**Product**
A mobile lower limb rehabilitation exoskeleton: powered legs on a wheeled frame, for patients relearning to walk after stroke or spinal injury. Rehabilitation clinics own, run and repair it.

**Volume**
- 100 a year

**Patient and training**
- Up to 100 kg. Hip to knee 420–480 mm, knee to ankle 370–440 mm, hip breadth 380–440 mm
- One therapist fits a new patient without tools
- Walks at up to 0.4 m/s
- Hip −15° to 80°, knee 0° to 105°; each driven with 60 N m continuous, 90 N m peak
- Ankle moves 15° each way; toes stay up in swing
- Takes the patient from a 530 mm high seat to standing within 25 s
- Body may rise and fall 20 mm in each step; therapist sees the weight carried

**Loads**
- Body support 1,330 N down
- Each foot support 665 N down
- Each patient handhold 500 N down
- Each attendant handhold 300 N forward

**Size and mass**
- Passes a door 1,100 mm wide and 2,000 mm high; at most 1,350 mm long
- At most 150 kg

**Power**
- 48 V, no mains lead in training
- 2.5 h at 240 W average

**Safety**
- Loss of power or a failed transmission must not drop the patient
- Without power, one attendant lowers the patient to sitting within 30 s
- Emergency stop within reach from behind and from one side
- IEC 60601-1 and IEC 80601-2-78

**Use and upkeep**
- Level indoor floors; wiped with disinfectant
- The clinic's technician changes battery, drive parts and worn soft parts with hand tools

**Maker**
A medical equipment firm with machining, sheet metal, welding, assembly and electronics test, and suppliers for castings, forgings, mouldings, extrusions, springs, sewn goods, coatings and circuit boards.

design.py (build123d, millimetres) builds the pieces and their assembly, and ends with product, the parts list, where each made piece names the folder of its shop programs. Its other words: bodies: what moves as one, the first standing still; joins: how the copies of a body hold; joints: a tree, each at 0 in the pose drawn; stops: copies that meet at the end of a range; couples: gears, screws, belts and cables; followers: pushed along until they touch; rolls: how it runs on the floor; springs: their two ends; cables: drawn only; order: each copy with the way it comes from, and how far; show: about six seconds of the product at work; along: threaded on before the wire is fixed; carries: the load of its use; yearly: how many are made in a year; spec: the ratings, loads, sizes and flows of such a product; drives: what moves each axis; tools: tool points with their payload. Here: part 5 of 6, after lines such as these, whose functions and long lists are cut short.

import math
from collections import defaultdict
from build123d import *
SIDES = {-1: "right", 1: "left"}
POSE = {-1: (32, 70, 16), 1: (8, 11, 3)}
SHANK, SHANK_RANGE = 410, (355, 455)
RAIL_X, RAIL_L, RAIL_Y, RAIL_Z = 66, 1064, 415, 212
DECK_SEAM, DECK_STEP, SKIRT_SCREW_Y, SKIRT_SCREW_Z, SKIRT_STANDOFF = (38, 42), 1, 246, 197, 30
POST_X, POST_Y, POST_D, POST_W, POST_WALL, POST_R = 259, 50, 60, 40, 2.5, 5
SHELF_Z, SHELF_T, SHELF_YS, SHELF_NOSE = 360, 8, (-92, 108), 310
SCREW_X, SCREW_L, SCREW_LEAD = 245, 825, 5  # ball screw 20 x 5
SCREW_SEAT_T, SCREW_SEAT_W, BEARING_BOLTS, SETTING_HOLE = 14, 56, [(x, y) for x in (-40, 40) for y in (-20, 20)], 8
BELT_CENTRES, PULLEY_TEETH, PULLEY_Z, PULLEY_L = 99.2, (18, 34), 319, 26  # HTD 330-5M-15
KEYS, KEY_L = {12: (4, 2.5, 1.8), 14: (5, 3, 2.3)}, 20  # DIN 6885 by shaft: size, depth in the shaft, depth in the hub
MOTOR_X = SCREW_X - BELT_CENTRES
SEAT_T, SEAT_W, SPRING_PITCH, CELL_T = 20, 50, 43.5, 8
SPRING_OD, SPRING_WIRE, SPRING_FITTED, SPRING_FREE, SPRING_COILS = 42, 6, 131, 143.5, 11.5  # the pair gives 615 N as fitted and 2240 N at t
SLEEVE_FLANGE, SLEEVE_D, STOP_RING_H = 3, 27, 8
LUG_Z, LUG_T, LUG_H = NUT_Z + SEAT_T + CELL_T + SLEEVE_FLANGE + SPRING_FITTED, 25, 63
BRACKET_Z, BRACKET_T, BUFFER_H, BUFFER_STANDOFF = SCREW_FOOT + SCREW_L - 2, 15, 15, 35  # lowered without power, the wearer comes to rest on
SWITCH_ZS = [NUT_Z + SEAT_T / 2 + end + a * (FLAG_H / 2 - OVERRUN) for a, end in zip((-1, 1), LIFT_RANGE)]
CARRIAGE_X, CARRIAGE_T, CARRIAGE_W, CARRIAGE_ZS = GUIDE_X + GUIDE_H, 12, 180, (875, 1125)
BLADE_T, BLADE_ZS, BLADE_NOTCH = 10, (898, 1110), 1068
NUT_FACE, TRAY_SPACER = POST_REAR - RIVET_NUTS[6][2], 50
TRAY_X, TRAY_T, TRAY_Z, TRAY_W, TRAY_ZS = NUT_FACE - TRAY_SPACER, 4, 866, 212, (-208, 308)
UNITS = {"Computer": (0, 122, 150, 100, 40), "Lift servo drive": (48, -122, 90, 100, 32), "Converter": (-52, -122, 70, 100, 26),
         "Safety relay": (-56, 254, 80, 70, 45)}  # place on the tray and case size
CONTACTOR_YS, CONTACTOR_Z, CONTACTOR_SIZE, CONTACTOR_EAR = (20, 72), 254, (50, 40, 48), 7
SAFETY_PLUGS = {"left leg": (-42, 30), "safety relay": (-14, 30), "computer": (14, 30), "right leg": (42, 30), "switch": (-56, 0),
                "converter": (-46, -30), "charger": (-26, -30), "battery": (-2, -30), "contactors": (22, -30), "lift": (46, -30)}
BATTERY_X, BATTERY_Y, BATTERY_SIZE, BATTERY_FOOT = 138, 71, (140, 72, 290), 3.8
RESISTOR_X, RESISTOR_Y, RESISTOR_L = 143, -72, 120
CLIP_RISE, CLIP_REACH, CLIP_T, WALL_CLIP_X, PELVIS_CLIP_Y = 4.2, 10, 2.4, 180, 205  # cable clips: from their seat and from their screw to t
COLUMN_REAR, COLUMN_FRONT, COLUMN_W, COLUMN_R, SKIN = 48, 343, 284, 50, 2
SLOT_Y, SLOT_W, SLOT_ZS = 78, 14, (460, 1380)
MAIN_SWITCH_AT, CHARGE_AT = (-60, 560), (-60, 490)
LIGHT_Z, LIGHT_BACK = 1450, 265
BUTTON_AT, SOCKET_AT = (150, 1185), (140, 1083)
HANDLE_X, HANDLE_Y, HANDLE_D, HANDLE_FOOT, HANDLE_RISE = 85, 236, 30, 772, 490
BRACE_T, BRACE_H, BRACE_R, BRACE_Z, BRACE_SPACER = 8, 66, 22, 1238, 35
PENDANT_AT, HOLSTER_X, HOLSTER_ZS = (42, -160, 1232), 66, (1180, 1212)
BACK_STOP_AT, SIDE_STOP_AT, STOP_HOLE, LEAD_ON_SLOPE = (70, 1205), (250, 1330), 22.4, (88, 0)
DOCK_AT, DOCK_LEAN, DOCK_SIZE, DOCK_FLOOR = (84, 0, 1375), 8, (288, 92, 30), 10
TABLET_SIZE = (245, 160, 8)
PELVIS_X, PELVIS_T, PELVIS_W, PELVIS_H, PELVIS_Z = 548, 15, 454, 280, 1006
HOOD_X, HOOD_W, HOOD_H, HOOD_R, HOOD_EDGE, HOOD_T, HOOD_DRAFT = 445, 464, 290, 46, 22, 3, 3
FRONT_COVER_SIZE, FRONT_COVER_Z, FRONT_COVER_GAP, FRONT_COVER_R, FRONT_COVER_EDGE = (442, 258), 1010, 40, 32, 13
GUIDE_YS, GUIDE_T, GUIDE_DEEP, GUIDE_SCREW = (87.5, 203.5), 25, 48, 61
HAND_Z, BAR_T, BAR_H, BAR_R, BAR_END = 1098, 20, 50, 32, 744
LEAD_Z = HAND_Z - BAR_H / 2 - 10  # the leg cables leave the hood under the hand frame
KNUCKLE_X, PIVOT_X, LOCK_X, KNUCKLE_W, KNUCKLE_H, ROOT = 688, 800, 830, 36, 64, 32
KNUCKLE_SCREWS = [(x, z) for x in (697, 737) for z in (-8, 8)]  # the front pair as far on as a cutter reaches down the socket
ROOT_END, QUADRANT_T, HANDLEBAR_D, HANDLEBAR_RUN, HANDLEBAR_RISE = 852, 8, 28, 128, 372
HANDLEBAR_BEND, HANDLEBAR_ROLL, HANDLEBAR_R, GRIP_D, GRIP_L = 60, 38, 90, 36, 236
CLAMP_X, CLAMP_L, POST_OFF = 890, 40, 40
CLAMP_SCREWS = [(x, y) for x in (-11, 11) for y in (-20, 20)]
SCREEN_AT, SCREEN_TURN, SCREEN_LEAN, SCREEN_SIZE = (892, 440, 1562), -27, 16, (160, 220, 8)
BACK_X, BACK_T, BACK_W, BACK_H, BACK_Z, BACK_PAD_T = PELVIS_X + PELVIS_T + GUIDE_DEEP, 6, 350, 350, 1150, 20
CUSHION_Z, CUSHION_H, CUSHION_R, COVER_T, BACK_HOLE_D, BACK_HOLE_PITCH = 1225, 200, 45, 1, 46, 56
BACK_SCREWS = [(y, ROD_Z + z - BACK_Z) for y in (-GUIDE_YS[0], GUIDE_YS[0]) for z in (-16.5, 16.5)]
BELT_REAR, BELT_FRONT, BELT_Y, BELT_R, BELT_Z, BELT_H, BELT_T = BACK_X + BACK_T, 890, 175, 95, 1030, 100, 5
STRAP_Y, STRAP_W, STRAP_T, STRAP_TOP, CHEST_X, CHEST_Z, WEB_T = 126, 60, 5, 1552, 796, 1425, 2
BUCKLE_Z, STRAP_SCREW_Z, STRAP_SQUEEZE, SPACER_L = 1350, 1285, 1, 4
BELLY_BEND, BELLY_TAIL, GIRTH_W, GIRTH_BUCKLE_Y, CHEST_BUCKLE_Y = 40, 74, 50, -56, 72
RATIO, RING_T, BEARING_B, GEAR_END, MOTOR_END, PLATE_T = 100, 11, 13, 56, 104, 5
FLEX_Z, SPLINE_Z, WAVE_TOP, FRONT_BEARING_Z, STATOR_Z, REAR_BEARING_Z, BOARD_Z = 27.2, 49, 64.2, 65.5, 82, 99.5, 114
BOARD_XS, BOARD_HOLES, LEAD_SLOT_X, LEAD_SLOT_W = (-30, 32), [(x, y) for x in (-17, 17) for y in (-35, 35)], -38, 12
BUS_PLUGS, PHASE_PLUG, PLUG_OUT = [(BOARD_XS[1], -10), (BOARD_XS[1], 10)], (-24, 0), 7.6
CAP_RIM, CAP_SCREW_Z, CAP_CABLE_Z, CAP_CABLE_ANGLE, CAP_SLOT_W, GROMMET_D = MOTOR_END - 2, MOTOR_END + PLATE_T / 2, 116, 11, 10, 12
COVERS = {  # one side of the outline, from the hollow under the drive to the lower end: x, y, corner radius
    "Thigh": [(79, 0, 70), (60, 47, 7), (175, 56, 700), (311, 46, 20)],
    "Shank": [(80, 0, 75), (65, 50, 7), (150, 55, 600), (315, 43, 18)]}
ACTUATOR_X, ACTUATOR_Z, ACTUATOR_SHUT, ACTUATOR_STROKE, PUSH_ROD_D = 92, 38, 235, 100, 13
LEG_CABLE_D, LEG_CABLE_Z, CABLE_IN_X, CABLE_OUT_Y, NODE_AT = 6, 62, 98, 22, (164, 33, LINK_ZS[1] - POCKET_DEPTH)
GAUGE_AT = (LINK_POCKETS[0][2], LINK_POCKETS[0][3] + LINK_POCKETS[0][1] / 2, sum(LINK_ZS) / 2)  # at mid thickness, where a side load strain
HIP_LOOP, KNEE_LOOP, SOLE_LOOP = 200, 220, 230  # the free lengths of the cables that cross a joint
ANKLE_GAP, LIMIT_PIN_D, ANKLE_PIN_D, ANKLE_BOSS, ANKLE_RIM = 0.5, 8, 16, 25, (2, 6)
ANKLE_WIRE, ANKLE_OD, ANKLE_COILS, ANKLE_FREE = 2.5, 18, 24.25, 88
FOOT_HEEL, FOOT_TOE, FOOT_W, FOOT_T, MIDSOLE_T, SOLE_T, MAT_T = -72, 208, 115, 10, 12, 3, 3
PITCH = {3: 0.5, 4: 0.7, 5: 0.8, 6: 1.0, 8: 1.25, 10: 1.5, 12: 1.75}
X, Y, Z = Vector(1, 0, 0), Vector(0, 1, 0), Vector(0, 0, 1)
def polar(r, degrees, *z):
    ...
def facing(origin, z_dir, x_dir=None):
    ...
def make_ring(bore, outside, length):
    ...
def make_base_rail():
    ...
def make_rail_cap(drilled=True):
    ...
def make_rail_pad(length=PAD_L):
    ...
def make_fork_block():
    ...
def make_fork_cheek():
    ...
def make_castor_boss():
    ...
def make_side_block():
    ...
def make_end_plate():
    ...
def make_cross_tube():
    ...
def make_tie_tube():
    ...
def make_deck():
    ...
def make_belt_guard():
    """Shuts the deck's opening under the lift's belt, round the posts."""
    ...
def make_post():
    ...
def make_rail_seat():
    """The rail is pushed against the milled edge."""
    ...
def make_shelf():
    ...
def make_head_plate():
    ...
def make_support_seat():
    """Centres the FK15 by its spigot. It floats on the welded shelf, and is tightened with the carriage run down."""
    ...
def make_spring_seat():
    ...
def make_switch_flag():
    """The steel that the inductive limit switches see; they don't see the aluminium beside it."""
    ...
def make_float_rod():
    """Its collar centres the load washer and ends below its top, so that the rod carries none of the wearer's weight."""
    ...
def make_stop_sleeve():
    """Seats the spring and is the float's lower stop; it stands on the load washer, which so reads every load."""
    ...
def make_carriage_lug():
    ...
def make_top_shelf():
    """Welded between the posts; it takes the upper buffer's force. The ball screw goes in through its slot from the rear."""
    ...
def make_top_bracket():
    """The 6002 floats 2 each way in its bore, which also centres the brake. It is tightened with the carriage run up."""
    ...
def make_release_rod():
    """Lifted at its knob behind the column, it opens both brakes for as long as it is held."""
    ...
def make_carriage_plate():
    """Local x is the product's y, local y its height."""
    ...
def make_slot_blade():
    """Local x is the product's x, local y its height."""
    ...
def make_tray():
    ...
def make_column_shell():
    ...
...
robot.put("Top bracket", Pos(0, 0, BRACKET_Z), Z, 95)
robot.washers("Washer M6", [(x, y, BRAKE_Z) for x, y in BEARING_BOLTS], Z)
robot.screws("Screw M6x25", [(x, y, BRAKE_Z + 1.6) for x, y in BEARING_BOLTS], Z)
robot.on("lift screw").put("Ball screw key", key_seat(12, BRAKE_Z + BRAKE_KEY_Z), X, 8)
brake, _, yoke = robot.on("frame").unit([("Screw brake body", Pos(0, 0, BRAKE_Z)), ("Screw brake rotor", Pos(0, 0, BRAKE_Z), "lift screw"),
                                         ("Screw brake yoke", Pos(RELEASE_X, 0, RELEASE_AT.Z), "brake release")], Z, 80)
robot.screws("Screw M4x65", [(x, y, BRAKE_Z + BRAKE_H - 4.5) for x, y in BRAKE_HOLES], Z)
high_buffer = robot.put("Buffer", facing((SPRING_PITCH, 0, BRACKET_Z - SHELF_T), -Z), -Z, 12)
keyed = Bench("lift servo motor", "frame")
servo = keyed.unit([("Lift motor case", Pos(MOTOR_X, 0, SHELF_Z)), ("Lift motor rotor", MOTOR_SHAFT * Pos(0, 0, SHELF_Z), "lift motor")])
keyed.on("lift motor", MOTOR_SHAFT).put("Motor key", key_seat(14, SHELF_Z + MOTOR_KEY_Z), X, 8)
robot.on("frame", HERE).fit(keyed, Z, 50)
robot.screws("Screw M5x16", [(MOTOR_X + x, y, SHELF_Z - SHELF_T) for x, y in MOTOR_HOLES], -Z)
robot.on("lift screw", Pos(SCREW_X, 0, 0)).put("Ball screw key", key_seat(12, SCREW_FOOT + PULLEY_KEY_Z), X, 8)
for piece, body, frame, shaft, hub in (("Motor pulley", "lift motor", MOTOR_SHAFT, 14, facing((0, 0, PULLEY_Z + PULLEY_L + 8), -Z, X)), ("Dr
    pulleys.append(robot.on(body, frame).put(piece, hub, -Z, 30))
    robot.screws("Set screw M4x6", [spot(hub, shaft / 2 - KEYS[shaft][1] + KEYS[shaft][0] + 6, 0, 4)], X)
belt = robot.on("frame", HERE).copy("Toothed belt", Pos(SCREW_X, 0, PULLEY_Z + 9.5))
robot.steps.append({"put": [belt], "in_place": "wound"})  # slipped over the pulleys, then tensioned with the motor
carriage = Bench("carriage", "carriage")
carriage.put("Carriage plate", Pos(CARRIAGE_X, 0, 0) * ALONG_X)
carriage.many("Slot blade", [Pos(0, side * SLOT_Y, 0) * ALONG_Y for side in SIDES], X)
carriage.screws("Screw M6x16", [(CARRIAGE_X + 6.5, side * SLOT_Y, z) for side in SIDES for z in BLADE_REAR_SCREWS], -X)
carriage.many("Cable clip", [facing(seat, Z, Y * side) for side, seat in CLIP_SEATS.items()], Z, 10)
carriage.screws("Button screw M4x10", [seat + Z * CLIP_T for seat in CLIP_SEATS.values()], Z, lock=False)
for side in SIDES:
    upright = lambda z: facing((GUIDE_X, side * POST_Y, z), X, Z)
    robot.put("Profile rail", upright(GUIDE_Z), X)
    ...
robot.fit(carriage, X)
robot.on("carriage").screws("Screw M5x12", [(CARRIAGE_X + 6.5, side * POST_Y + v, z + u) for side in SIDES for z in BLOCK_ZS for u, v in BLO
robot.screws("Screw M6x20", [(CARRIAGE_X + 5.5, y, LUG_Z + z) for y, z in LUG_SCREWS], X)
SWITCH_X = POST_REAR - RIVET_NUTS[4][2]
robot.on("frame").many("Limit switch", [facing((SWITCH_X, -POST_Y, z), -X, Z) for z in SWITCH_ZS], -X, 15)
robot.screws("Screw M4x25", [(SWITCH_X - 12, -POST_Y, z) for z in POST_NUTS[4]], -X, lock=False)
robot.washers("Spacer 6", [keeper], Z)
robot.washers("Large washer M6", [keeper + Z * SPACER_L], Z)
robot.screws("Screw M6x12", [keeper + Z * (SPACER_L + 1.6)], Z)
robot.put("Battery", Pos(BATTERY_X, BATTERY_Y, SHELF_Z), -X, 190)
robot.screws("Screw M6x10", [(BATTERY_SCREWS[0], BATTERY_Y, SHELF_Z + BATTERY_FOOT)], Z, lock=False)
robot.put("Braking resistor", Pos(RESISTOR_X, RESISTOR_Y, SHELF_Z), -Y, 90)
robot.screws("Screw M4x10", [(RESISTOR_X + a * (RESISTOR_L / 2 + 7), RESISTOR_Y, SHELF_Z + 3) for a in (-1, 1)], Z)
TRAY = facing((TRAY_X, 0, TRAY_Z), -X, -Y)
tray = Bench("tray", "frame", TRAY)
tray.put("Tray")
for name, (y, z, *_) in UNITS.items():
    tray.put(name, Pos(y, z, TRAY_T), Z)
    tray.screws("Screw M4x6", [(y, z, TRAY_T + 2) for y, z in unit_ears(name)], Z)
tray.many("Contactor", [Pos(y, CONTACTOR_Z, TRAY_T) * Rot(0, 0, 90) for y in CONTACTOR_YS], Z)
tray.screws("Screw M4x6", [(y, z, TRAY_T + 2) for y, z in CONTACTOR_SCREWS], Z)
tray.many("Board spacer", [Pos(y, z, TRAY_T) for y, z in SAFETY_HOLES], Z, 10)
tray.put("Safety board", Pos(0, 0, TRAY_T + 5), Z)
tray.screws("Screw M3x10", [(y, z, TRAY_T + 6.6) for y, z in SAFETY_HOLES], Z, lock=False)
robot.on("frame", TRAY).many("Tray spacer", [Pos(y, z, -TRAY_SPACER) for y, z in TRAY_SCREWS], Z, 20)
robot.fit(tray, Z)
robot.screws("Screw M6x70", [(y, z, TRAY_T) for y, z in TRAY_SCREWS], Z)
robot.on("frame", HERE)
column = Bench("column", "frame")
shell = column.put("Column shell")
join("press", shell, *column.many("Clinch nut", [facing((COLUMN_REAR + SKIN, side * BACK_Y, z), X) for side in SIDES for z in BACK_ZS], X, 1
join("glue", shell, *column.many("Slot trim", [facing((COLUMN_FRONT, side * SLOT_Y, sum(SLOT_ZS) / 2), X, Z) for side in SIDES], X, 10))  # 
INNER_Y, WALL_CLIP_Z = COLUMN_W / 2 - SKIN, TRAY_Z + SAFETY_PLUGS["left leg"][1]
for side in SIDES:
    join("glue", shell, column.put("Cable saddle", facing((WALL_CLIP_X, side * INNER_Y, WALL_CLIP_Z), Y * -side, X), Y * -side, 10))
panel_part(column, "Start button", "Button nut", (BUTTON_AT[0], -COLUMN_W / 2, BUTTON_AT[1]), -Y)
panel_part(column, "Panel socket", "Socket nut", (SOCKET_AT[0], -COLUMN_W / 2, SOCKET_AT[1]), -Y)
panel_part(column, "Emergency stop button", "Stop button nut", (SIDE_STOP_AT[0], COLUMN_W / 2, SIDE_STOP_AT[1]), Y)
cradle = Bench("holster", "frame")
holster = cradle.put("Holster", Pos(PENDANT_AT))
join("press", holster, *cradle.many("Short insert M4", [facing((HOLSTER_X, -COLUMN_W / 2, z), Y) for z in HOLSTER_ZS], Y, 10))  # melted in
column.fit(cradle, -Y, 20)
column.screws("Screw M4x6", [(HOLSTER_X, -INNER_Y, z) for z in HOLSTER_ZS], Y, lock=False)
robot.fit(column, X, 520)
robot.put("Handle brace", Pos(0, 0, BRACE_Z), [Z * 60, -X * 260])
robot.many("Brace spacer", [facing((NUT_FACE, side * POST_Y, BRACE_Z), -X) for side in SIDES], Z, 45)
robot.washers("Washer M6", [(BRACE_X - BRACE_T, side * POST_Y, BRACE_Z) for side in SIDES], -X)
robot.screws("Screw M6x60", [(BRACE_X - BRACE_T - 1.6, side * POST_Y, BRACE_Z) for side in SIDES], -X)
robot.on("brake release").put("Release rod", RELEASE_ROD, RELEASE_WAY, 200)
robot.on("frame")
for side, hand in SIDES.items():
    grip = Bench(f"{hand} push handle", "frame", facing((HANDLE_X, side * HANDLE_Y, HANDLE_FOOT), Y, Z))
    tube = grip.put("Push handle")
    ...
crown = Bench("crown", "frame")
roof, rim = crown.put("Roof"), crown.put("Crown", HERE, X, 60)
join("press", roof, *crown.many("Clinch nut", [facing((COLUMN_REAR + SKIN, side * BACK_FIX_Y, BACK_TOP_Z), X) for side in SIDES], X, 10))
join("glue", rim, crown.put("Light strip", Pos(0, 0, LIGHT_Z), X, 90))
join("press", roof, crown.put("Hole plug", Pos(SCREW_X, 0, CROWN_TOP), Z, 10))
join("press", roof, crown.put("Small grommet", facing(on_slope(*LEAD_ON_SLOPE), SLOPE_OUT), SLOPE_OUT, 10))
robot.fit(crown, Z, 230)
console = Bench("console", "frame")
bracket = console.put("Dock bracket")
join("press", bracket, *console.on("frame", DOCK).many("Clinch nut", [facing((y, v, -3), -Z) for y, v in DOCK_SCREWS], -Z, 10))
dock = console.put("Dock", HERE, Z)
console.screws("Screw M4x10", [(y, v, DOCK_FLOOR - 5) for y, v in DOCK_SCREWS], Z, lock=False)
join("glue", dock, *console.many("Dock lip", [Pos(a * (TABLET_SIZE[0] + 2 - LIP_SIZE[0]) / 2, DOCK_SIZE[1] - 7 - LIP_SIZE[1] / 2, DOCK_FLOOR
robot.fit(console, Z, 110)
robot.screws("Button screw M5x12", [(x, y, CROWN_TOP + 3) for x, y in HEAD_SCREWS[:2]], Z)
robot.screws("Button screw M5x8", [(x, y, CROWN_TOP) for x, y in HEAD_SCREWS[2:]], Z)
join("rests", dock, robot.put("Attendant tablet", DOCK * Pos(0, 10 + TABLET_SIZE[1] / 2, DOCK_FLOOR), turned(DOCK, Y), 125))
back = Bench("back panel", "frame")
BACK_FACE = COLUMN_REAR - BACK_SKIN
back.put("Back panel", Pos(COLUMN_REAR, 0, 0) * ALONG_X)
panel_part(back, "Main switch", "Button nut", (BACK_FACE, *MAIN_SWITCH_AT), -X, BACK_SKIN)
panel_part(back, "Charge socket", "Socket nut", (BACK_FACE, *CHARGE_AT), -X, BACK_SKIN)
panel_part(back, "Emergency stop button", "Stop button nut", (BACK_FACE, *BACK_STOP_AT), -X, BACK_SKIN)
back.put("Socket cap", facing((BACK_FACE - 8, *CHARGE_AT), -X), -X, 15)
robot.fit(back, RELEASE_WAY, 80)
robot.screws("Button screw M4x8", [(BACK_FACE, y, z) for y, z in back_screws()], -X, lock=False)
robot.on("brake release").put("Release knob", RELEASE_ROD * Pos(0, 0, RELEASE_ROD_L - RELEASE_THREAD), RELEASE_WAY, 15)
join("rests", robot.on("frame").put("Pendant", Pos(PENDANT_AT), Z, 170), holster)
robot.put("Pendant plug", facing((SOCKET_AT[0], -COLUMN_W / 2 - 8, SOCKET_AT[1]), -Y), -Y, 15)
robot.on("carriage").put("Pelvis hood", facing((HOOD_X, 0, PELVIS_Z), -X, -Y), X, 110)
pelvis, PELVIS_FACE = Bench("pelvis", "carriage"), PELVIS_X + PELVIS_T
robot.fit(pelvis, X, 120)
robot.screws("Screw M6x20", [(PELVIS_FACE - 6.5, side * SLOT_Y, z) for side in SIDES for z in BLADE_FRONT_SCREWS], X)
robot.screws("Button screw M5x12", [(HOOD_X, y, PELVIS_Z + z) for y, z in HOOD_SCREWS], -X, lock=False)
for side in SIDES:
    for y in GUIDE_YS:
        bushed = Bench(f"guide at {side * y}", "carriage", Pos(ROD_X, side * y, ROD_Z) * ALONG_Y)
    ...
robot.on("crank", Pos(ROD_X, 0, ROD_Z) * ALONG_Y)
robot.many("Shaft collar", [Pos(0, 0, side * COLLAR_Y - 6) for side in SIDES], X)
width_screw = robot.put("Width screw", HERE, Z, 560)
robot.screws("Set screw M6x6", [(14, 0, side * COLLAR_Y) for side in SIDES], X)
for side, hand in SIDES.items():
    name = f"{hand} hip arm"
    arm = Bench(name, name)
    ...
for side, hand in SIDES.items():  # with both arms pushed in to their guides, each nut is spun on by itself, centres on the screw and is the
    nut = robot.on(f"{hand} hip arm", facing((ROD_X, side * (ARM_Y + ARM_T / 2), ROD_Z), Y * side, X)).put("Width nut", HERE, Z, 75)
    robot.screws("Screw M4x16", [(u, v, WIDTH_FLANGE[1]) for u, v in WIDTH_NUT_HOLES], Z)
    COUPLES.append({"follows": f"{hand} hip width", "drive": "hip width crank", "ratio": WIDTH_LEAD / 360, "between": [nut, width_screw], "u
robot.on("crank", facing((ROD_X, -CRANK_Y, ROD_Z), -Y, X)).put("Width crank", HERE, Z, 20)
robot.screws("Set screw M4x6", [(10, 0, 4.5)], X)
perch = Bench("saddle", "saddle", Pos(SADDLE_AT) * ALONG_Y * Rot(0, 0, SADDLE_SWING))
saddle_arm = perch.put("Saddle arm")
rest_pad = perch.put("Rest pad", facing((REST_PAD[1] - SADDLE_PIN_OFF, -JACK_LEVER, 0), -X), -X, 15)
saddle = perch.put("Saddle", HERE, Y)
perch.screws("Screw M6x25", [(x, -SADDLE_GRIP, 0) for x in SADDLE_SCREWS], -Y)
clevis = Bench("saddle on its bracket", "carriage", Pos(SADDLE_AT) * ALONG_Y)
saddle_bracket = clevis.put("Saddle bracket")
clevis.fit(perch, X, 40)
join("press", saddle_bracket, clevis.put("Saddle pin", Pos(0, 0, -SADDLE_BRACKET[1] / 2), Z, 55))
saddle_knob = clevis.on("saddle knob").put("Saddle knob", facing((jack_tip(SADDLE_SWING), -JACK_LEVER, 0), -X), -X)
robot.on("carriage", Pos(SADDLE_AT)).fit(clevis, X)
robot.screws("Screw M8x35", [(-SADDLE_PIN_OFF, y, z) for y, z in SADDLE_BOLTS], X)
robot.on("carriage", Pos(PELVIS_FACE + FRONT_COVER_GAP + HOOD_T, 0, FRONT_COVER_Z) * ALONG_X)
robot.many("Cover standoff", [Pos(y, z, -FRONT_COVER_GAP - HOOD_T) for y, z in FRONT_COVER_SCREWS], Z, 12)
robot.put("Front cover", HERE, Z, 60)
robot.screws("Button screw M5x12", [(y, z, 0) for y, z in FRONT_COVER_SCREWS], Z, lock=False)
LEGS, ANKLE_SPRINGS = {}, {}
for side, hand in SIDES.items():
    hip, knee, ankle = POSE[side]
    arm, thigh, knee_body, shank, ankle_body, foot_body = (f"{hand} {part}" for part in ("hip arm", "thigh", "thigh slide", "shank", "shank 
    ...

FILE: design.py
# ---- Handlebars and the patient's tablet
for side, hand in SIDES.items():
    name, plunger = f"{hand} handlebar", f"{hand} plunger"
    robot.on("carriage", Pos(0, side * RAIL_Y, HAND_Z))
    knuckle = robot.put(f"Knuckle {hand}", HERE, X, 70)
    robot.screws("Button screw M5x12", [(x, -side * (KNUCKLE_W / 2 - 3.5), z) for x, z in KNUCKLE_SCREWS], Y * -side)
    bar = Bench(name, name, robot.frame)
    root = bar.put(f"Handlebar root {hand}", Pos(PIVOT_X, 0, 0))
    bent = Pos(ROOT_END, 0, 0) * Rot(90 + side * HANDLEBAR_ROLL, 0, 0)
    tube = bar.put("Handlebar", bent, X)
    join("weld", root, tube)
    along = turned(bent, polar(1, HANDLEBAR_BEND))
    tip = spot(bent, HANDLEBAR_RUN, 0, 0) + along * HANDLEBAR_RISE
    join("press", tube, bar.put("Grip", facing(tip, -along), along, GRIP_L + 10))
    join("press", tube, bar.put("Grip plug", facing(tip, along), along, 20))
    if side > 0:
        base, cap = bar.put("Clamp base", Pos(CLAMP_X, 0, 0), -Z), bar.put("Clamp cap", Pos(CLAMP_X, 0, 0), Z)
        bar.screws("Screw M4x25", [(CLAMP_X + x, y, 16.5) for x, y in CLAMP_SCREWS], Z, lock=False)
        join("clamp", tube, base, cap)
        tablet_arm = bar.on(name, HERE).put("Tablet arm", Pos(POST_AT), Z, 140)
        bar.put("Post knob", facing(POST_AT + Vector(23, 0, -12), X), X, 15)
        join("clamp", tablet_arm, bar.put("Patient tablet", SCREEN, turned(SCREEN, Z), 20))
    robot.fit(bar, X, 80)
    join("press", knuckle, robot.put("Pivot pin", Pos(PIVOT_X, 0, -30), Z, 70))
    under = facing((LOCK_X, 0, -KNUCKLE_H / 2), -Z)
    body, pin = robot.unit([("Index plunger body", under), ("Index plunger pin", under, plunger)], -Z, 30)
    joint(plunger, "slide", "carriage", plunger, spot(robot.frame, under.position), -Z, range=[0, 8], holds_by=[pin, body])
    joint(name, "hinge", "carriage", name, spot(robot.frame, PIVOT_X, 0, 0), Z * side, range=[0, 90], after={plunger: 8}, holds_by=[pin, root])
    for limit in (0, 8):
        stop(plunger, limit, pin, body)
    for limit in (0, 90):
        stop(name, limit, root, knuckle)

# ---- Back rest and harness; every strap opens at its buckle and is set by its free tail
harness = Bench("harness", "carriage")
waist = harness.put("Waist belt", Pos(0, 0, BELT_Z))
belly = harness.put("Belly pad", Pos(0, 0, BELT_Z), X)
join("sew", waist, belly)  # on the left only: its right end laps the belt
webbings = []
for side, hand in SIDES.items():
    shoulder, place = Bench(f"{hand} shoulder strap", "carriage"), Pos(0, side * STRAP_Y, 0) * ALONG_Y
    buckle = shoulder.put("Buckle 25", facing((CHEST_X, side * STRAP_Y, BUCKLE_Z), X, Z))
    lower = shoulder.thread("Side strap", place)
    webbings.append(shoulder.thread("Shoulder webbing", place))
    join("sew", webbings[-1], buckle, shoulder.put("Shoulder pad", place, Y * side, 70))
    join("sew", lower, waist)
    harness.fit(shoulder, Z, 90)
chest = Bench("chest strap", "carriage", Pos(0, 0, CHEST_Z))
buckle_loop, buckle = chest.put("Chest strap left"), chest.copy("Buckle 25", Pos(CHEST_BUCKLE) * ALONG_X)
chest.steps.append({"put": [buckle], "along": buckle_loop})
join("sew", buckle_loop, webbings[1], buckle)
join("sew", chest.thread("Chest strap right"), webbings[0])
harness.fit(chest, X)
rest = Bench("back rest", "carriage")
back_plate = rest.put("Back plate", Pos(BACK_X, 0, BACK_Z) * ALONG_X)
CUSHION = Pos(BACK_X + BACK_T, 0, CUSHION_Z) * ALONG_X
join("glue", rest.put("Back pad", CUSHION, X), back_plate, rest.put("Back pad cover", CUSHION, X))
harness.fit(rest, Y, 400)
harness.put("Buckle 50", Pos(GIRTH_BUCKLE + Z * BELT_Z) * ALONG_X, X)
girths = [harness.thread(f"Girth {hand}", Pos(0, 0, BELT_Z)) for hand in SIDES.values()]
join("sew", waist, *girths)
join("sew", girths[1], belly)
tail_end, corner = (Vector(x, y, BELT_Z) for x, y, *_ in belly_path(BELLY_TAIL)[:2])
along = (corner - tail_end).normalized()
join("sew", girths[0], harness.put("Girth keeper", facing(tail_end + along * 20, along.cross(Z), along), along.cross(Z), 15))
anchors, stack = [Vector(BACK_X, side * STRAP_Y, STRAP_SCREW_Z) for side in SIDES], STRAP_T + WEB_T - STRAP_SQUEEZE
harness.washers("Spacer 5", anchors, -X)
harness.washers("Large washer M5", [anchor - X * stack for anchor in anchors], -X)
harness.screws("Button screw M5x12", [anchor - X * (stack + 1.2) for anchor in anchors], -X)
robot.on("carriage", HERE).fit(harness, Z, 340)
robot.screws("Sunk screw M6x16", [(BELT_REAR, y, BACK_Z + z) for y, z in BACK_SCREWS], X)


# ======================================================================== cables

def cable(d, *stretches, finish="black rubber"):
    """Each stretch is a body and the corners that lie on it; the corners are rounded to four diameters."""
    corners = [(body, Vector(p)) for body, *points in stretches for p in points]
    ways = [b - a for (_, a), (_, b) in zip(corners, corners[1:])]
    through = [(*corners[0], ways[0])]
    for k, (body, corner) in enumerate(corners[1:-1]):
        before, after = ways[k], ways[k + 1]
        room = min(before.length * (0.49 if k else 0.95), after.length * (0.49 if k + 2 < len(ways) else 0.95))
        reach = min(max(4 * d * math.tan(math.radians(before.get_angle(after)) / 2), 1.5 * d), room)
        through += [(body, corner - before.normalized() * reach, before), (body, corner + after.normalized() * reach, after)]
    through.append((*corners[-1], ways[-1]))
    CABLES.append({"d": d, "finish": finish, "through": [[body, xyz(p), xyz(way.normalized())] for body, p, way in through]})


def board_plug(name, x):
    """A plug of the safety board, and the point at x behind it where its cable turns."""
    plug = spot(TRAY, *SAFETY_PLUGS[name], TRAY_T + 16)
    return plug, Vector(x, plug.Y, plug.Z)


def contactor_plug(k, up, x):
    plug = spot(TRAY, CONTACTOR_YS[k], CONTACTOR_Z + up, TRAY_T + CONTACTOR_SIZE[2])
    return plug, Vector(x, plug.Y, plug.Z)


def unit_plug(name, y, x):
    u, v, _, _, depth = UNITS[name]
    plug = spot(TRAY, u, v, TRAY_T + depth + 4) + Y * y
    return plug, Vector(x, plug.Y, plug.Z)


BATTERY_TOP, MOTOR_SOCKET = SHELF_Z + BATTERY_SIZE[2], Vector(MOTOR_X - 42, 0, SHELF_Z + 109)
cable(6, ("frame", *board_plug("battery", 95), (95, 60, 740), (95, 60, BATTERY_TOP)))
cable(4, ("frame", *board_plug("switch", 75), (75, 30, 760), (75, -22, 700), (115, -60, 625), (115, *MAIN_SWITCH_AT), (BACK_FACE + 40, *MAIN_SWITCH_AT)))
cable(4, ("frame", *board_plug("charger", 62), (62, 0, 600), (86, -20, 530), (86, *CHARGE_AT), (BACK_FACE + 18, *CHARGE_AT)))
cable(5, ("frame", *board_plug("lift", 112), *unit_plug("Lift servo drive", 0, 112)[::-1]))
cable(5, ("frame", *board_plug("converter", 116), *unit_plug("Converter", 0, 116)[::-1]))
cable(4, ("frame", *board_plug("computer", 108), *unit_plug("Computer", -12, 108)[::-1]))
cable(4, ("frame", *unit_plug("Computer", -22, 84), *unit_plug("Lift servo drive", 12, 84)[::-1]), finish="#7b4fa0 rubber")  # CAN and enable
for k, x in enumerate((78, 68)):
    cable(5, ("frame", *board_plug("contactors", x), *contactor_plug(k, -16, x)[::-1]), finish="red rubber")
    cable(3, ("frame", *unit_plug("Safety relay", -28 + 8 * k, 106 - 8 * k), *contactor_plug(k, 0, 106 - 8 * k)[::-1]))
cable(5, ("frame", *contactor_plug(0, 16, 100), *contactor_plug(1, 16, 100)[::-1]), finish="red rubber")
cable(4, ("frame", *board_plug("safety relay", 88), *unit_plug("Safety relay", -12, 88)[::-1]))

cable(3, ("frame", *unit_plug("Computer", 56, 104), *unit_plug("Safety relay", -2, 104)[::-1]))
cable(4, ("frame", *unit_plug("Safety relay", 8, 104), (104, 64, 1160), (124, BACK_STOP_AT[0], 1178), (124, *BACK_STOP_AT), (BACK_FACE + 47, *BACK_STOP_AT)))
cable(4, ("frame", *unit_plug("Safety relay", 28, 104), (104, 84, 1215), (165, 79, SIDE_STOP_AT[1]), (215, 79, SIDE_STOP_AT[1]), (SIDE_STOP_AT[0], 79, SIDE_STOP_AT[1]), (SIDE_STOP_AT[0], COLUMN_W / 2 - 47, SIDE_STOP_AT[1])))
cable(4, ("frame", *unit_plug("Lift servo drive", 22, 92), (92, -46, 1190), (150, -18, 1280), (SCREW_X - SCREW_SEAT_W / 2, -18, 1280)))
cable(7, ("frame", *unit_plug("Lift servo drive", 30, 100), (100, -8, 640), (72, 0, 560), MOTOR_SOCKET - X * 32, MOTOR_SOCKET), finish="#e07020 rubber")
cable(3, ("frame", *unit_plug("Lift servo drive", -32, 120), (135, -84, 600), (135, RESISTOR_Y, SHELF_Z + 24)))
SWITCH_SIDE = Vector(SWITCH_X - 6, -POST_Y - 20, 0)
cable(3, ("frame", *unit_plug("Lift servo drive", -22, 104), (150, -112, 600), (SWITCH_SIDE.X, -112, SWITCH_ZS[0]), SWITCH_SIDE + Z * SWITCH_ZS[0]))
cable(3, ("frame", *unit_plug("Lift servo drive", -12, 96), (120, -112, 940), (SWITCH_SIDE.X, -112, 940), (SWITCH_SIDE.X, -100, SWITCH_ZS[1]), SWITCH_SIDE + Z * SWITCH_ZS[1]))
CELL_Z, (CELL_REAR, CELL_FRONT) = SEAT_TOP + CELL_T / 2, (SCREW_X + x for x in SPRING_XS)
cable(2, ("lift nut", (CELL_FRONT - 14, -11.3, CELL_Z), (SCREW_X + 16, -23, CELL_Z), (SCREW_X - 16, -23, CELL_Z), (CELL_REAR + 14, -11.3, CELL_Z)))
cable(3, ("frame", *unit_plug("Computer", -62, 112), (112, -113, 1010), (CELL_REAR, -113, 1010), (CELL_REAR, -98, 900), (CELL_REAR, -98, 590)),
      ("lift nut", (CELL_REAR, -66, 590), (CELL_REAR, -66, CELL_Z), (CELL_REAR, -18, CELL_Z)))
cable(3, ("frame", *unit_plug("Computer", 34, 104), (104, 30, 1200), (200, 20, 1410), (280, 20, LIGHT_Z), (315, 0, LIGHT_Z), (COLUMN_FRONT, 0, LIGHT_Z)))
cable(3, ("frame", *unit_plug("Safety relay", 18, 112), (112, 20, 1180), (BUTTON_AT[0], -80, BUTTON_AT[1]), (BUTTON_AT[0], 36 - COLUMN_W / 2, BUTTON_AT[1])))
cable(3, ("frame", *unit_plug("Computer", -48, 108), (108, -48, 1050), (SOCKET_AT[0], -104, 1066), (SOCKET_AT[0], -110, SOCKET_AT[1]), (SOCKET_AT[0], 18 - COLUMN_W / 2, SOCKET_AT[1])))
cable(3, ("frame", *unit_plug("Computer", 6, 112), (112, -18, 1230), (112, -18, 1290), on_slope(*LEAD_ON_SLOPE, -28), on_slope(*LEAD_ON_SLOPE, 25), spot(DOCK, 0, 10, DOCK_FLOOR + 4)))

# The pendant's white lead: a coil that hangs beside the column, and a wavy length back up to its plug
COIL_AT, COIL_R, COIL_ZS, COIL_TURNS, LEAD_Y = (62, -165), 9, (897, 480), 46, -176
coil = [Vector(*COIL_AT, COIL_ZS[0] + (COIL_ZS[1] - COIL_ZS[0]) * k / (4 * COIL_TURNS)) + Vector(polar(COIL_R, 90 * k)) for k in range(4 * COIL_TURNS + 1)]
lead = [Vector(PENDANT_AT) - Z * 164, Vector(PENDANT_AT) - Z * 190, (64, -166, 960), coil[0] + Vector(0, -10, 14), *coil, (120, -160, 468), (180, -166, 500), (190, -168, 560), (130, -172, 598), (100, LEAD_Y, 630),
        (150, LEAD_Y, 700), (192, LEAD_Y, 780), (160, LEAD_Y, 880), (116, LEAD_Y, 974), (132, -190, 1056), (SOCKET_AT[0], -184, SOCKET_AT[1] - 4), (SOCKET_AT[0], -COLUMN_W / 2 - 28, SOCKET_AT[1])]
CABLES.append({"d": 3, "finish": "#e8e8e4 rubber", "through": [["frame", xyz(p)] for p in lead]})


def out_of_cap(tail, way, reach):
    """From a bus plug of the driver board through a slot of the tail cap; way picks the plug."""
    x, y = BUS_PLUGS[way > 0]
    angle, level = way * CAP_CABLE_ANGLE, BOARD_Z + 5.3
    return [spot(tail, *p) for p in ((x, y, level), (x + PLUG_OUT + 2, y, level), polar(54, angle, CAP_CABLE_Z), polar(reach, angle, CAP_CABLE_Z))]


def bight(start, end, away, length):
    """The apex of a loop of this length between two points; it bows out from a third."""
    middle, along = (start + end) / 2, (end - start).normalized()
    out = middle - away - along * (middle - away).dot(along)
    return middle + out.normalized() * math.sqrt(length ** 2 - (end - start).length ** 2) / 2


for side, hand in SIDES.items():
    arm, thigh, knee_body, shank, foot_body = (f"{hand} {part}" for part in ("hip arm", "thigh", "thigh slide", "shank", "foot"))
    hip_case, upper, knee_case, lower, sole = LEGS[side]
    hip_tail, knee_tail = (case * Rot(0, 0, -90 * side) for case in (hip_case, knee_case))
    over, wall, clipped = CARRIAGE_ZS[1] + CLIP_RISE, side * (INNER_Y - CLIP_RISE), PELVIS_X - CLIP_RISE
    plug, turn = board_plug(f"{hand} leg", 105)
    cable(LEG_CABLE_D, ("frame", plug, turn, (105, wall, plug.Z), (222, wall, plug.Z), (222, side * 126, 760)),
          ("carriage", (285, side * 124, 760), (285, side * 124, over), (300, side * SLOT_Y, over), (372, side * SLOT_Y, over), (405, side * SLOT_Y, BLADE_ZS[1] + 5), (485, side * SLOT_Y, BLADE_ZS[1] + 5),
           (505, side * 135, LEAD_Z), (clipped, side * 176, LEAD_Z), (clipped, side * 325, LEAD_Z)),
          (arm, (625, side * 345, LEAD_Z - 4), *out_of_cap(hip_tail, side, 100)[::-1]))
    for tail, fixed, link, body, reach, loop in ((hip_tail, arm, upper, thigh, 88, HIP_LOOP), (knee_tail, knee_body, lower, shank, 120, KNEE_LOOP)):
        on = lambda x, y, z: spot(link, x, side * y, z)
        node = [(NODE_AT[0] + u, NODE_AT[1]) for u in NODE_PLUGS]
        seat = NODE_AT[2] + 27
        start, entry = out_of_cap(tail, -side, reach), on(CABLE_IN_X, reach, LEG_CABLE_Z)
        apex = bight(start[-1], entry, spot(link, 0, 0, (CAP_CABLE_Z + LEG_CABLE_Z) / 2), loop)
        cable(LEG_CABLE_D, (fixed, *start), (body, apex, entry, on(CABLE_IN_X, NODE_AT[1], LEG_CABLE_Z), on(*node[0], LEG_CABLE_Z), on(*node[0], seat)))
        for size, y in ((2, -4.3), (2, -2), (2, 0.3), (2.5, 3.6)):  # three phases and the Hall sensors
            way = ((LEAD_SLOT_X, y, STATOR_Z + 18.5), (LEAD_SLOT_X - 2, y, MOTOR_END + 1), (LEAD_SLOT_X - 6, y, BOARD_Z + 5), (PHASE_PLUG[0], y, BOARD_Z + 5))
            cable(size, (fixed, *(spot(tail, *p) for p in way)))
        x, y, z = GAUGE_AT[0], GAUGE_AT[1] - 1, GAUGE_AT[2] + 4
        cable(1.5, (body, on(x - 3, -y, z), on(x - 3, 8 - y, ACTUATOR_Z + 16), on(x - 3, y - 8, ACTUATOR_Z + 16), on(x - 3, y, z)))
        cable(1.5, (body, on(x + 3, y, z), on(x + 3, y - 8, 26), on(120, 22, 30), on(*node[1], 30), on(*node[1], seat)))
        cable(3, (body, on(*node[2], seat), on(*node[2], 40), on(node[2][0], 18, ACTUATOR_Z + 27.5), on(node[2][0], 12.5, ACTUATOR_Z + 27.5)))
        end = COVERS["Thigh" if body == thigh else "Shank"][-1][0]
        down = [on(*node[4], seat), on(*node[4], LEG_CABLE_Z), on(end - 40, CABLE_OUT_Y, LEG_CABLE_Z), on(end + 32, CABLE_OUT_Y, LEG_CABLE_Z)]
        if body == thigh:
            cable(LEG_CABLE_D, (body, *down), (knee_body, on(end + 50, 120, 88), *out_of_cap(knee_tail, side, 135)[::-1]))
        else:
            cup = [spot(sole, -36, side * 50, z) for z in (-24, FOOT_TOP + MAT_T)]
            cable(3, (body, *down, bight(down[-1], cup[0], on(SHANK, -40, 0), SOLE_LOOP)), (foot_body, *cup))


# ======================================================================== product

def male(d, start, end, pitch=None):
    return {"male": True, "d": d, "pitch": pitch or PITCH[d], "from": xyz(start), "to": xyz(end)}


def female(d, start, end, pitch=None):
    return {**male(d, start, end, pitch), "male": False}


def made(name, material, finish, **more):
    return {"folder": name.lower().replace(" ", "_"), "material": material, "finish": finish, **more}


def bought(name, material, finish, grams, *threads, **more):
    return {"bought": name, "material": material, "finish": finish, "grams": grams, **more, **({"threads": list(threads)} if threads else {})}


WHITE, BLACK, GREY, ANODISED, BRIGHT = "#eeeef2 paint", "#2a2b2e paint", "#535a62 paint", "#34363a anodised", "bright steel"
WHITE_PLASTIC, LIGHT_PLASTIC, DARK_PLASTIC, CLOTH, WEBBING = "#e9ebf3 plastic", "#d2d2ce plastic", "#3b3d40 plastic", "#3a3e42 fabric", "#26272a fabric"
WHEEL, CASTOR = "wheel 125 x 32 with ball bearing and sleeve, 120 kg", "medical twin wheel castor 125 with brake, stem M12, 110 kg"
GUIDE, BALL_SCREW = "profile rail and carriage 20, standard, 880 long, 17.8 kN", "ball screw and nut 20 x 5, thread 825 long, 15.2 kN"
SUPPORT, WIDTH_SCREW = "screw support unit FK15, paired angular contact bearings", "lead screw Tr16 x 4, right and left hand, with two flanged nuts"
SERVO = "servo motor 48 V 400 W, 1.27 N m, 3000 rpm, with absolute encoder"
BRAKE = "spring-applied power-off double brake 24 V 2 x 11 W, 2 x 3.2 N m, 56 square, bore 12 with keyway, with self-returning hand release"
PLUNGER, ROLLER = "index plunger M12x1.5, pin 6, travel 8, spring loaded", "crossed roller bearing 60 x 90 x 13, split outer ring, 24.3 kN"
WAVE, MOTOR = "strain wave reducer, cup component set 25, 100 to 1, 67 N m, cup drilled for 8 x M6", "frameless brushless motor kit 48 V, stator 85 by 13, 18 slots, 20 poles, 1.4 N m, Hall sensors"
ACTUATOR = "electric linear actuator 48 V, 1500 N, 6 mm/s, stroke 100, self-locking, with potentiometer"
STANDARDS = {"Screw": "ISO4762", "Button screw": "ISO7380", "Sunk screw": "ISO10642", "Set screw": "ISO4026", "Axle bolt": "ISO4017"}
BRIGHT_SCREWS = ("Button screw M5x12" + LOCKED, "Button screw M6x12" + LOCKED)


def standard(name):
    kind, _, size = name.removesuffix(LOCKED).rpartition(" ")
    return kind in STANDARDS and f"{STANDARDS[kind]} {size}"


def gait(right, left, roll, lift):
    move = {"roll": roll, "lift": lift}
    for side, angles in zip(SIDES, (right, left)):
        move.update({f"{SIDES[side]} {name}": angle - drawn for name, angle, drawn in zip(("hip", "knee", "ankle"), angles, POSE[side])})
    return move


STRIDE = [POSE[1], (-3, 8, 10), (-12, 20, 15), (10, 56, 12), POSE[-1], (32, 36, 6), (24, 8, -4), (18, 17, 0)]  # from mid stance
STEP = [(0, 1), (140, 12), (310, -2), (460, -12)]  # way and lift through one step
WALK = [gait(STRIDE[(k + 4) % 8], STRIDE[k % 8], 560 * (k // 4) + STEP[k % 4][0], STEP[k % 4][1] + 2 * (k % 4 == 0)) for k in range(1, 9)]
SQUAT = [gait(legs, legs, WALK[-1]["roll"], lift) for legs, lift in ((POSE[1], 12), ((36, 52, 16), -52), ((62, 78, 16), -218), ((82, 88, 6), -368))]


def copies(name, piece):
    return [place * piece for place in PLACES[name]]


if __name__ == "__main__":
    assembly = Compound(children=[
        *copies("Base rail", make_base_rail()),  # Base rail
        *copies("Side block", make_side_block()),  # Side block
        *copies("Rail pad", make_rail_pad()),  # Rail pad
        *copies("Fork block", make_fork_block()),  # Fork block
        *copies("Castor boss", make_castor_boss()),  # Castor boss
        *copies("Fork cheek", make_fork_cheek()),  # Fork cheek
        *copies("Rail cap", make_rail_cap()),  # Rail cap
        *copies("Cross tube", make_cross_tube()),  # Cross tube
        *copies("Tie tube", make_tie_tube()),  # Tie tube
        *copies("End plate", make_end_plate()),  # End plate
        *copies("Post", make_post()),  # Post
        *copies("Shelf", make_shelf()),  # Shelf
        *copies("Top shelf", make_top_shelf()),  # Top shelf
        *copies("Rail seat", make_rail_seat()),  # Rail seat
        *copies("Head plate", make_head_plate()),  # Head plate
        *copies("Deck", make_deck()),  # Deck
        *copies("Belt guard", make_belt_guard()),  # Belt guard
        *copies("Support seat", make_support_seat()),  # Support seat
        *copies("Spring seat", make_spring_seat()),  # Spring seat
        *copies("Switch flag", make_switch_flag()),  # Switch flag
        *copies("Float rod", make_float_rod()),  # Float rod
        *copies("Stop sleeve", make_stop_sleeve()),  # Stop sleeve
        *copies("Float spring", make_ring(SPRING_OD - 2 * SPRING_WIRE, SPRING_OD, SPRING_FITTED)),  # Float spring
        *copies("Carriage lug", make_carriage_lug()),  # Carriage lug
        *copies("Top bracket", make_top_bracket()),  # Top bracket

        *copies("Release rod", make_release_rod()),  # Release rod
        *copies("Carriage plate", make_carriage_plate()),  # Carriage plate
        *copies("Slot blade", make_slot_blade()),  # Slot blade
        *copies("Tray", make_tray()),  # Tray
        *copies("Safety board", make_safety_board()),  # Safety board
        *copies("Column shell", make_column_shell()),  # Column shell
        *copies("Crown", make_crown()),  # Crown
        *copies("Roof", make_roof()),  # Roof
        *copies("Back panel", make_back_panel()),  # Back panel
        *copies("Handle brace", make_handle_brace()),  # Handle brace
        *copies("Push handle", make_push_handle()),  # Push handle
        *copies("Handle standoff", make_handle_standoff()),  # Handle standoff
        *copies("Holster", make_holster()),  # Holster
        *copies("Dock bracket", make_dock_bracket()),  # Dock bracket
        *copies("Dock", make_dock()),  # Dock
        *copies("Dock lip", make_dock_lip()),  # Dock lip
        *copies("Pelvis plate", make_pelvis_plate()),  # Pelvis plate
        *copies("Pelvis hood", make_pelvis_hood()),  # Pelvis hood
        *copies("Front cover", make_front_cover()),  # Front cover
        *copies("Rod guide", make_rod_guide()),  # Rod guide
        *copies("Hip arm", make_hip_arm()),  # Hip arm
        *copies("Hand frame", make_hand_frame()),  # Hand frame
        *copies("Knuckle right", make_knuckle_right()),  # Knuckle right
        *copies("Knuckle left", make_knuckle_left()),  # Knuckle left
        *copies("Handlebar root right", make_handlebar_root_right()),  # Handlebar root right
        *copies("Handlebar root left", make_handlebar_root_left()),  # Handlebar root left
        *copies("Handlebar", make_handlebar()),  # Handlebar
        *copies("Clamp base", make_clamp_base()),  # Clamp base
        *copies("Clamp cap", make_clamp_cap()),  # Clamp cap
        *copies("Back plate", make_back_plate()),  # Back plate
        *copies("Back pad", make_back_pad()),  # Back pad
        *copies("Back pad cover", make_back_pad_cover()),  # Back pad cover
        *copies("Side strap", make_side_strap()),  # Side strap
        *copies("Waist belt", make_waist_belt()),  # Waist belt
        *copies("Belly pad", make_belly_pad()),  # Belly pad
        *copies("Girth right", make_girth_right()),  # Girth right
        *copies("Girth left", make_girth_left()),  # Girth left
        *copies("Saddle bracket", make_saddle_bracket()),  # Saddle bracket
        *copies("Saddle arm", make_saddle_arm()),  # Saddle arm
        *copies("Shoulder pad", make_shoulder_pad()),  # Shoulder pad
        *copies("Shoulder webbing", make_shoulder_webbing()),  # Shoulder webbing
        *copies("Chest strap right", make_chest_strap_right()),  # Chest strap right
        *copies("Chest strap left", make_chest_strap_left()),  # Chest strap left
        *copies("Hip ring right", make_hip_ring_right()),  # Hip ring right
        *copies("Hip ring left", make_hip_ring_left()),  # Hip ring left
        *copies("Knee ring right", make_knee_ring_right()),  # Knee ring right
        *copies("Knee ring left", make_knee_ring_left()),  # Knee ring left
        *copies("Gear housing", make_gear_housing()),  # Gear housing
        *copies("Motor housing", make_motor_housing()),  # Motor housing
        *copies("Bearing plate", make_bearing_plate()),  # Bearing plate
        *copies("Tail cap", make_tail_cap()),  # Tail cap
        *copies("Output hub", make_output_hub()),  # Output hub
        *copies("Output flange", make_output_flange()),  # Output flange
        *copies("Rotor shaft", make_rotor_shaft()),  # Rotor shaft
        *copies("Angle rod", make_angle_rod()),  # Angle rod
        *copies("Magnet holder", make_magnet_holder()),  # Magnet holder
        *copies("Flexspline washer", make_flex_washer()),  # Flexspline washer
        *copies("Driver board", make_driver_board()),  # Driver board
        *copies("Thermal gap pad", make_gap_pad()),  # Thermal gap pad
        *copies("Thigh plate", make_thigh_plate()),  # Thigh plate
        *copies("Shank plate", make_shank_plate()),  # Shank plate
        *copies("Thigh slide", make_thigh_slide()),  # Thigh slide
        *copies("Shank slide", make_shank_slide()),  # Shank slide
        *copies("Slide bridge", make_slide_bridge()),  # Slide bridge
        *copies("Actuator post", make_actuator_post()),  # Actuator post
        *copies("Thigh shell right", make_thigh_shell_right()),  # Thigh shell right
        *copies("Thigh shell left", make_thigh_shell_left()),  # Thigh shell left
        *copies("Shank shell right", make_shank_shell_right()),  # Shank shell right
        *copies("Shank shell left", make_shank_shell_left()),  # Shank shell left
        *copies("Thigh panel", make_thigh_panel()),  # Thigh panel
        *copies("Shank panel", make_shank_panel()),  # Shank panel
        *copies("Thigh cuff bracket", make_thigh_bracket()),  # Thigh cuff bracket
        *copies("Shank cuff bracket", make_shank_bracket()),  # Shank cuff bracket
        *copies("Cuff spacer", make_cuff_spacer()),  # Cuff spacer
        *copies("Thigh cuff pad", make_thigh_pad()),  # Thigh cuff pad
        *copies("Shank cuff pad", make_shank_pad()),  # Shank cuff pad
        *copies("Shin pad", make_shin_pad()),  # Shin pad
        *copies("Thigh cuff strap", make_thigh_strap()),  # Thigh cuff strap
        *copies("Shank cuff strap", make_shank_strap()),  # Shank cuff strap
        *copies("Buckle guard", make_buckle_guard()),  # Buckle guard
        *copies("Strap tab", make_strap_tab()),  # Strap tab
        *copies("Toe tab", make_toe_tab()),  # Toe tab
        *copies("Foot plate", make_foot_plate()),  # Foot plate
        *copies("Midsole", make_midsole()),  # Midsole
        *copies("Sole", make_sole()),  # Sole
        *copies("Ankle upright right", make_ankle_upright_right()),  # Ankle upright right
        *copies("Ankle upright left", make_ankle_upright_left()),  # Ankle upright left
        *copies("Ankle pin", make_ankle_pin()),  # Ankle pin
        *copies("Heel cup", make_heel_cup()),  # Heel cup
        *copies("Toe flap right", make_toe_flap_right()),  # Toe flap right
        *copies("Toe flap left", make_toe_flap_left()),  # Toe flap left
        *copies("Under flap right", make_under_flap_right()),  # Under flap right
        *copies("Under flap left", make_under_flap_left()),  # Under flap left
        *copies("Instep strap", make_instep_strap()),  # Instep strap
        *copies("Ankle spring right", make_ring(ANKLE_OD - 2 * ANKLE_WIRE, ANKLE_OD, ANKLE_SPRINGS[-1])),  # Ankle spring right
        *copies("Ankle spring left", make_ring(ANKLE_OD - 2 * ANKLE_WIRE, ANKLE_OD, ANKLE_SPRINGS[1])),  # Ankle spring left
        *copies("Insert M4", make_insert(6)),  # Insert M4
        *copies("Short insert M4", make_insert(4)),  # Short insert M4
        *copies("Clinch nut", make_clinch_nut()),  # Clinch nut
        *copies("Dome nut", make_dome_nut()),  # Dome nut
        *copies("Washer M6", make_ring(6.4, 12, 1.6)),  # Washer M6
        *copies("Limit pin", make_pin(LIMIT_PIN_D, 20)),  # Limit pin
        *copies("Pivot pin", make_pin(10, 60)),  # Pivot pin
        *copies("Rivet nut M4", make_rivet_nut(4)),  # Rivet nut M4
        *copies("Rivet nut M6", make_rivet_nut(6)),  # Rivet nut M6
        *copies("Large washer M4", make_ring(4.3, 12, 1)),  # Large washer M4
        *copies("Large washer M5", make_ring(5.3, 20, 1.2)),  # Large washer M5
        *copies("Large washer M6", make_ring(6.4, 18, 1.6)),  # Large washer M6
        *copies("Large washer M8", make_ring(8.4, 24, 2)),  # Large washer M8
        *copies("Spacer 4", make_ring(4.3, 9, 2)),  # Spacer 4
        *copies("Spacer 5", make_ring(5.3, 8, STRAP_T + WEB_T - STRAP_SQUEEZE)),  # Spacer 5
        *copies("Spacer 6", make_ring(6.4, 10, SPACER_L)),  # Spacer 6
        *copies("Wave washer", make_wave_washer()),  # Wave washer
        *copies("Angle rod bush", make_ring(3.05, 4.54, 3)),  # Angle rod bush
        *copies("Ankle shim", make_ring(ANKLE_PIN_D + 0.2, 28, 0.4)),  # Ankle shim
        *copies("Spring post M8", make_spring_post(8)),  # Spring post M8
        *copies("Spring post M6", make_spring_post(6)),  # Spring post M6
        *copies("Cable clip", make_cable_clip()),  # Cable clip
        *copies("Cable saddle", make_cable_saddle()),  # Cable saddle
        *copies("Torque gauge", make_torque_gauge()),  # Torque gauge
        *copies("E-clip", make_e_clip()),  # E-clip
        *copies("Bore circlip", make_bore_circlip()),  # Bore circlip
        *copies("Bearing spacer", make_ring(15.1, 19, 1.2)),  # Bearing spacer
        *copies("Bearing 6002 inner ring", make_ball_race(15, 32, 9, True)),  # Bearing 6002 inner ring
        *copies("Bearing 6002 outer ring", make_ball_race(15, 32, 9, False)),  # Bearing 6002 outer ring
        *copies("Bearing 6001 inner ring", make_ball_race(12, 28, 8, True)),  # Bearing 6001 inner ring
        *copies("Bearing 6001 outer ring", make_ball_race(12, 28, 8, False)),  # Bearing 6001 outer ring
        *copies("Parallel key", make_key(4, 10)),  # Parallel key
        *copies("Spring pin", make_spring_pin()),  # Spring pin
        *copies("Ball screw key", make_key(KEYS[12][0], KEY_L)),  # Ball screw key
        *copies("Motor key", make_key(KEYS[14][0], KEY_L)),  # Motor key
        *copies("Stop washer", make_ring(6.4, 20, 2)),  # Stop washer
        *copies("Rod washer", make_ring(6.4, 26, 2)),  # Rod washer
        *copies("Board spacer", make_ring(3.2, 6, 5)),  # Board spacer
        *copies("Tray spacer", make_ring(6.4, 12, TRAY_SPACER)),  # Tray spacer
        *copies("Brace spacer", make_ring(6.4, 16, BRACE_SPACER)),  # Brace spacer
        *copies("Hood standoff", make_standoff(PELVIS_X - HOOD_X - HOOD_T)),  # Hood standoff
        *copies("Cover standoff", make_standoff(FRONT_COVER_GAP)),  # Cover standoff
        *copies("Skirt standoff", make_standoff(SKIRT_STANDOFF, 4, 7, 12)),  # Skirt standoff
        *copies("Buffer standoff", make_standoff(BUFFER_STANDOFF, 6, 10, 10)),  # Buffer standoff
        *copies("Post knob", make_post_knob()),  # Post knob
        *copies("Float bush", make_ring(12.03, 16.03, LUG_T)),  # Float bush
        *copies("Rod bush", make_ring(20.05, 23.03, GUIDE_T)),  # Rod bush
        *copies("Lead screw bush", make_ring(16.05, 18.03, GUIDE_T)),  # Lead screw bush
        *copies("Ankle bush", make_ring(ANKLE_PIN_D + 0.03, ANKLE_PIN_D + 2.03, ANKLE_BOSS)),  # Ankle bush
        *copies("Grip", make_ring(HANDLEBAR_D - 0.8, GRIP_D, GRIP_L)),  # Grip
        *copies("Slot trim", make_slot_trim()),  # Slot trim
        *copies("Socket cap", make_socket_cap()),  # Socket cap
        *copies("Link node", make_link_node()),  # Link node
        *copies("Handle plug", make_tube_plug(HANDLE_D, HANDLE_D - 3)),  # Handle plug
        *copies("Grip plug", make_tube_plug(GRIP_D, HANDLEBAR_D - 4)),  # Grip plug
        *copies("Grommet", make_grommet(LEG_CABLE_D)),  # Grommet
        *copies("Cap grommet", make_cap_grommet()),  # Cap grommet
        *copies("Small grommet", make_grommet(3.5)),  # Small grommet
        *copies("Buffer", make_buffer()),  # Buffer
        *copies("Hole plug", make_hole_plug()),  # Hole plug
        *copies("Stop ring", make_ring(12.5, SLEEVE_D, STOP_RING_H)),  # Stop ring
        *copies("Wheel tyre", make_wheel_tyre()),  # Wheel tyre
        *copies("Wheel centre", make_wheel_centre()),  # Wheel centre
        *copies("Wheel sleeve", make_wheel_sleeve()),  # Wheel sleeve
        *copies("Castor stem", make_castor_stem()),  # Castor stem
        *copies("Castor hood", make_castor_hood()),  # Castor hood
        *copies("Castor centres", make_castor_centres()),  # Castor centres
        *copies("Castor tyre", make_castor_tyre()),  # Castor tyre
        *copies("Profile rail", make_profile_rail()),  # Profile rail
        *copies("Rail block", make_rail_block()),  # Rail block
        *copies("Ball screw", make_ball_screw()),  # Ball screw
        *copies("Ball nut", make_ball_nut()),  # Ball nut
        *copies("Support unit housing", make_support_housing()),  # Support unit housing
        *copies("Support unit races", make_support_races()),  # Support unit races
        *copies("Lock nut", make_lock_nut()),  # Lock nut
        *copies("Screw brake body", make_brake_body()),  # Screw brake body
        *copies("Screw brake rotor", make_brake_rotor()),  # Screw brake rotor
        *copies("Screw brake yoke", make_brake_yoke()),  # Screw brake yoke
        *copies("Release knob", make_ball_knob()),  # Release knob
        *copies("Motor pulley", make_pulley(PULLEY_TEETH[0], 14)),  # Motor pulley
        *copies("Driven pulley", make_pulley(PULLEY_TEETH[1], 12)),  # Driven pulley
        *copies("Toothed belt", make_belt()),  # Toothed belt
        *copies("Lift motor case", make_servo_case()),  # Lift motor case
        *copies("Lift motor rotor", make_servo_rotor()),  # Lift motor rotor
        *copies("Load washer", make_ring(22.2, 36, CELL_T)),  # Load washer
        *copies("Limit switch", make_limit_switch()),  # Limit switch
        *copies("Battery", make_battery()),  # Battery
        *copies("Braking resistor", make_footed_box(RESISTOR_L, 40, 24, 7, 4)),  # Braking resistor
        *copies("Computer", make_case("Computer")),  # Computer
        *copies("Lift servo drive", make_case("Lift servo drive")),  # Lift servo drive
        *copies("Converter", make_case("Converter")),  # Converter
        *copies("Safety relay", make_case("Safety relay")),  # Safety relay
        *copies("Contactor", make_footed_box(*CONTACTOR_SIZE, CONTACTOR_EAR, 4, 2)),  # Contactor
        *copies("Start button", make_panel_part(19, 24, 3, 36)),  # Start button
        *copies("Main switch", make_panel_part(19, 24, 6, 40)),  # Main switch
        *copies("Button nut", make_panel_nut(19)),  # Button nut
        *copies("Panel socket", make_panel_part(16, 20, 8, 18)),  # Panel socket
        *copies("Charge socket", make_panel_part(16, 20, 8, 18)),  # Charge socket
        *copies("Socket nut", make_panel_nut(16)),  # Socket nut
        *copies("Emergency stop button", make_stop_button()),  # Emergency stop button
        *copies("Stop button nut", make_panel_nut(22)),  # Stop button nut
        *copies("Light strip", make_light_strip()),  # Light strip
        *copies("Pendant", make_pendant()),  # Pendant
        *copies("Pendant plug", make_pendant_plug()),  # Pendant plug
        *copies("Attendant tablet", make_tablet(*TABLET_SIZE)),  # Attendant tablet
        *copies("Patient tablet", make_tablet(*SCREEN_SIZE)),  # Patient tablet
        *copies("Tablet arm", make_tablet_arm()),  # Tablet arm
        *copies("Guide rod", make_guide_rod()),  # Guide rod
        *copies("Width screw", make_width_screw()),  # Width screw
        *copies("Width nut", make_width_nut()),  # Width nut
        *copies("Shaft collar", make_collar()),  # Shaft collar
        *copies("Width crank", make_crank()),  # Width crank
        *copies("Index plunger body", make_plunger_body()),  # Index plunger body
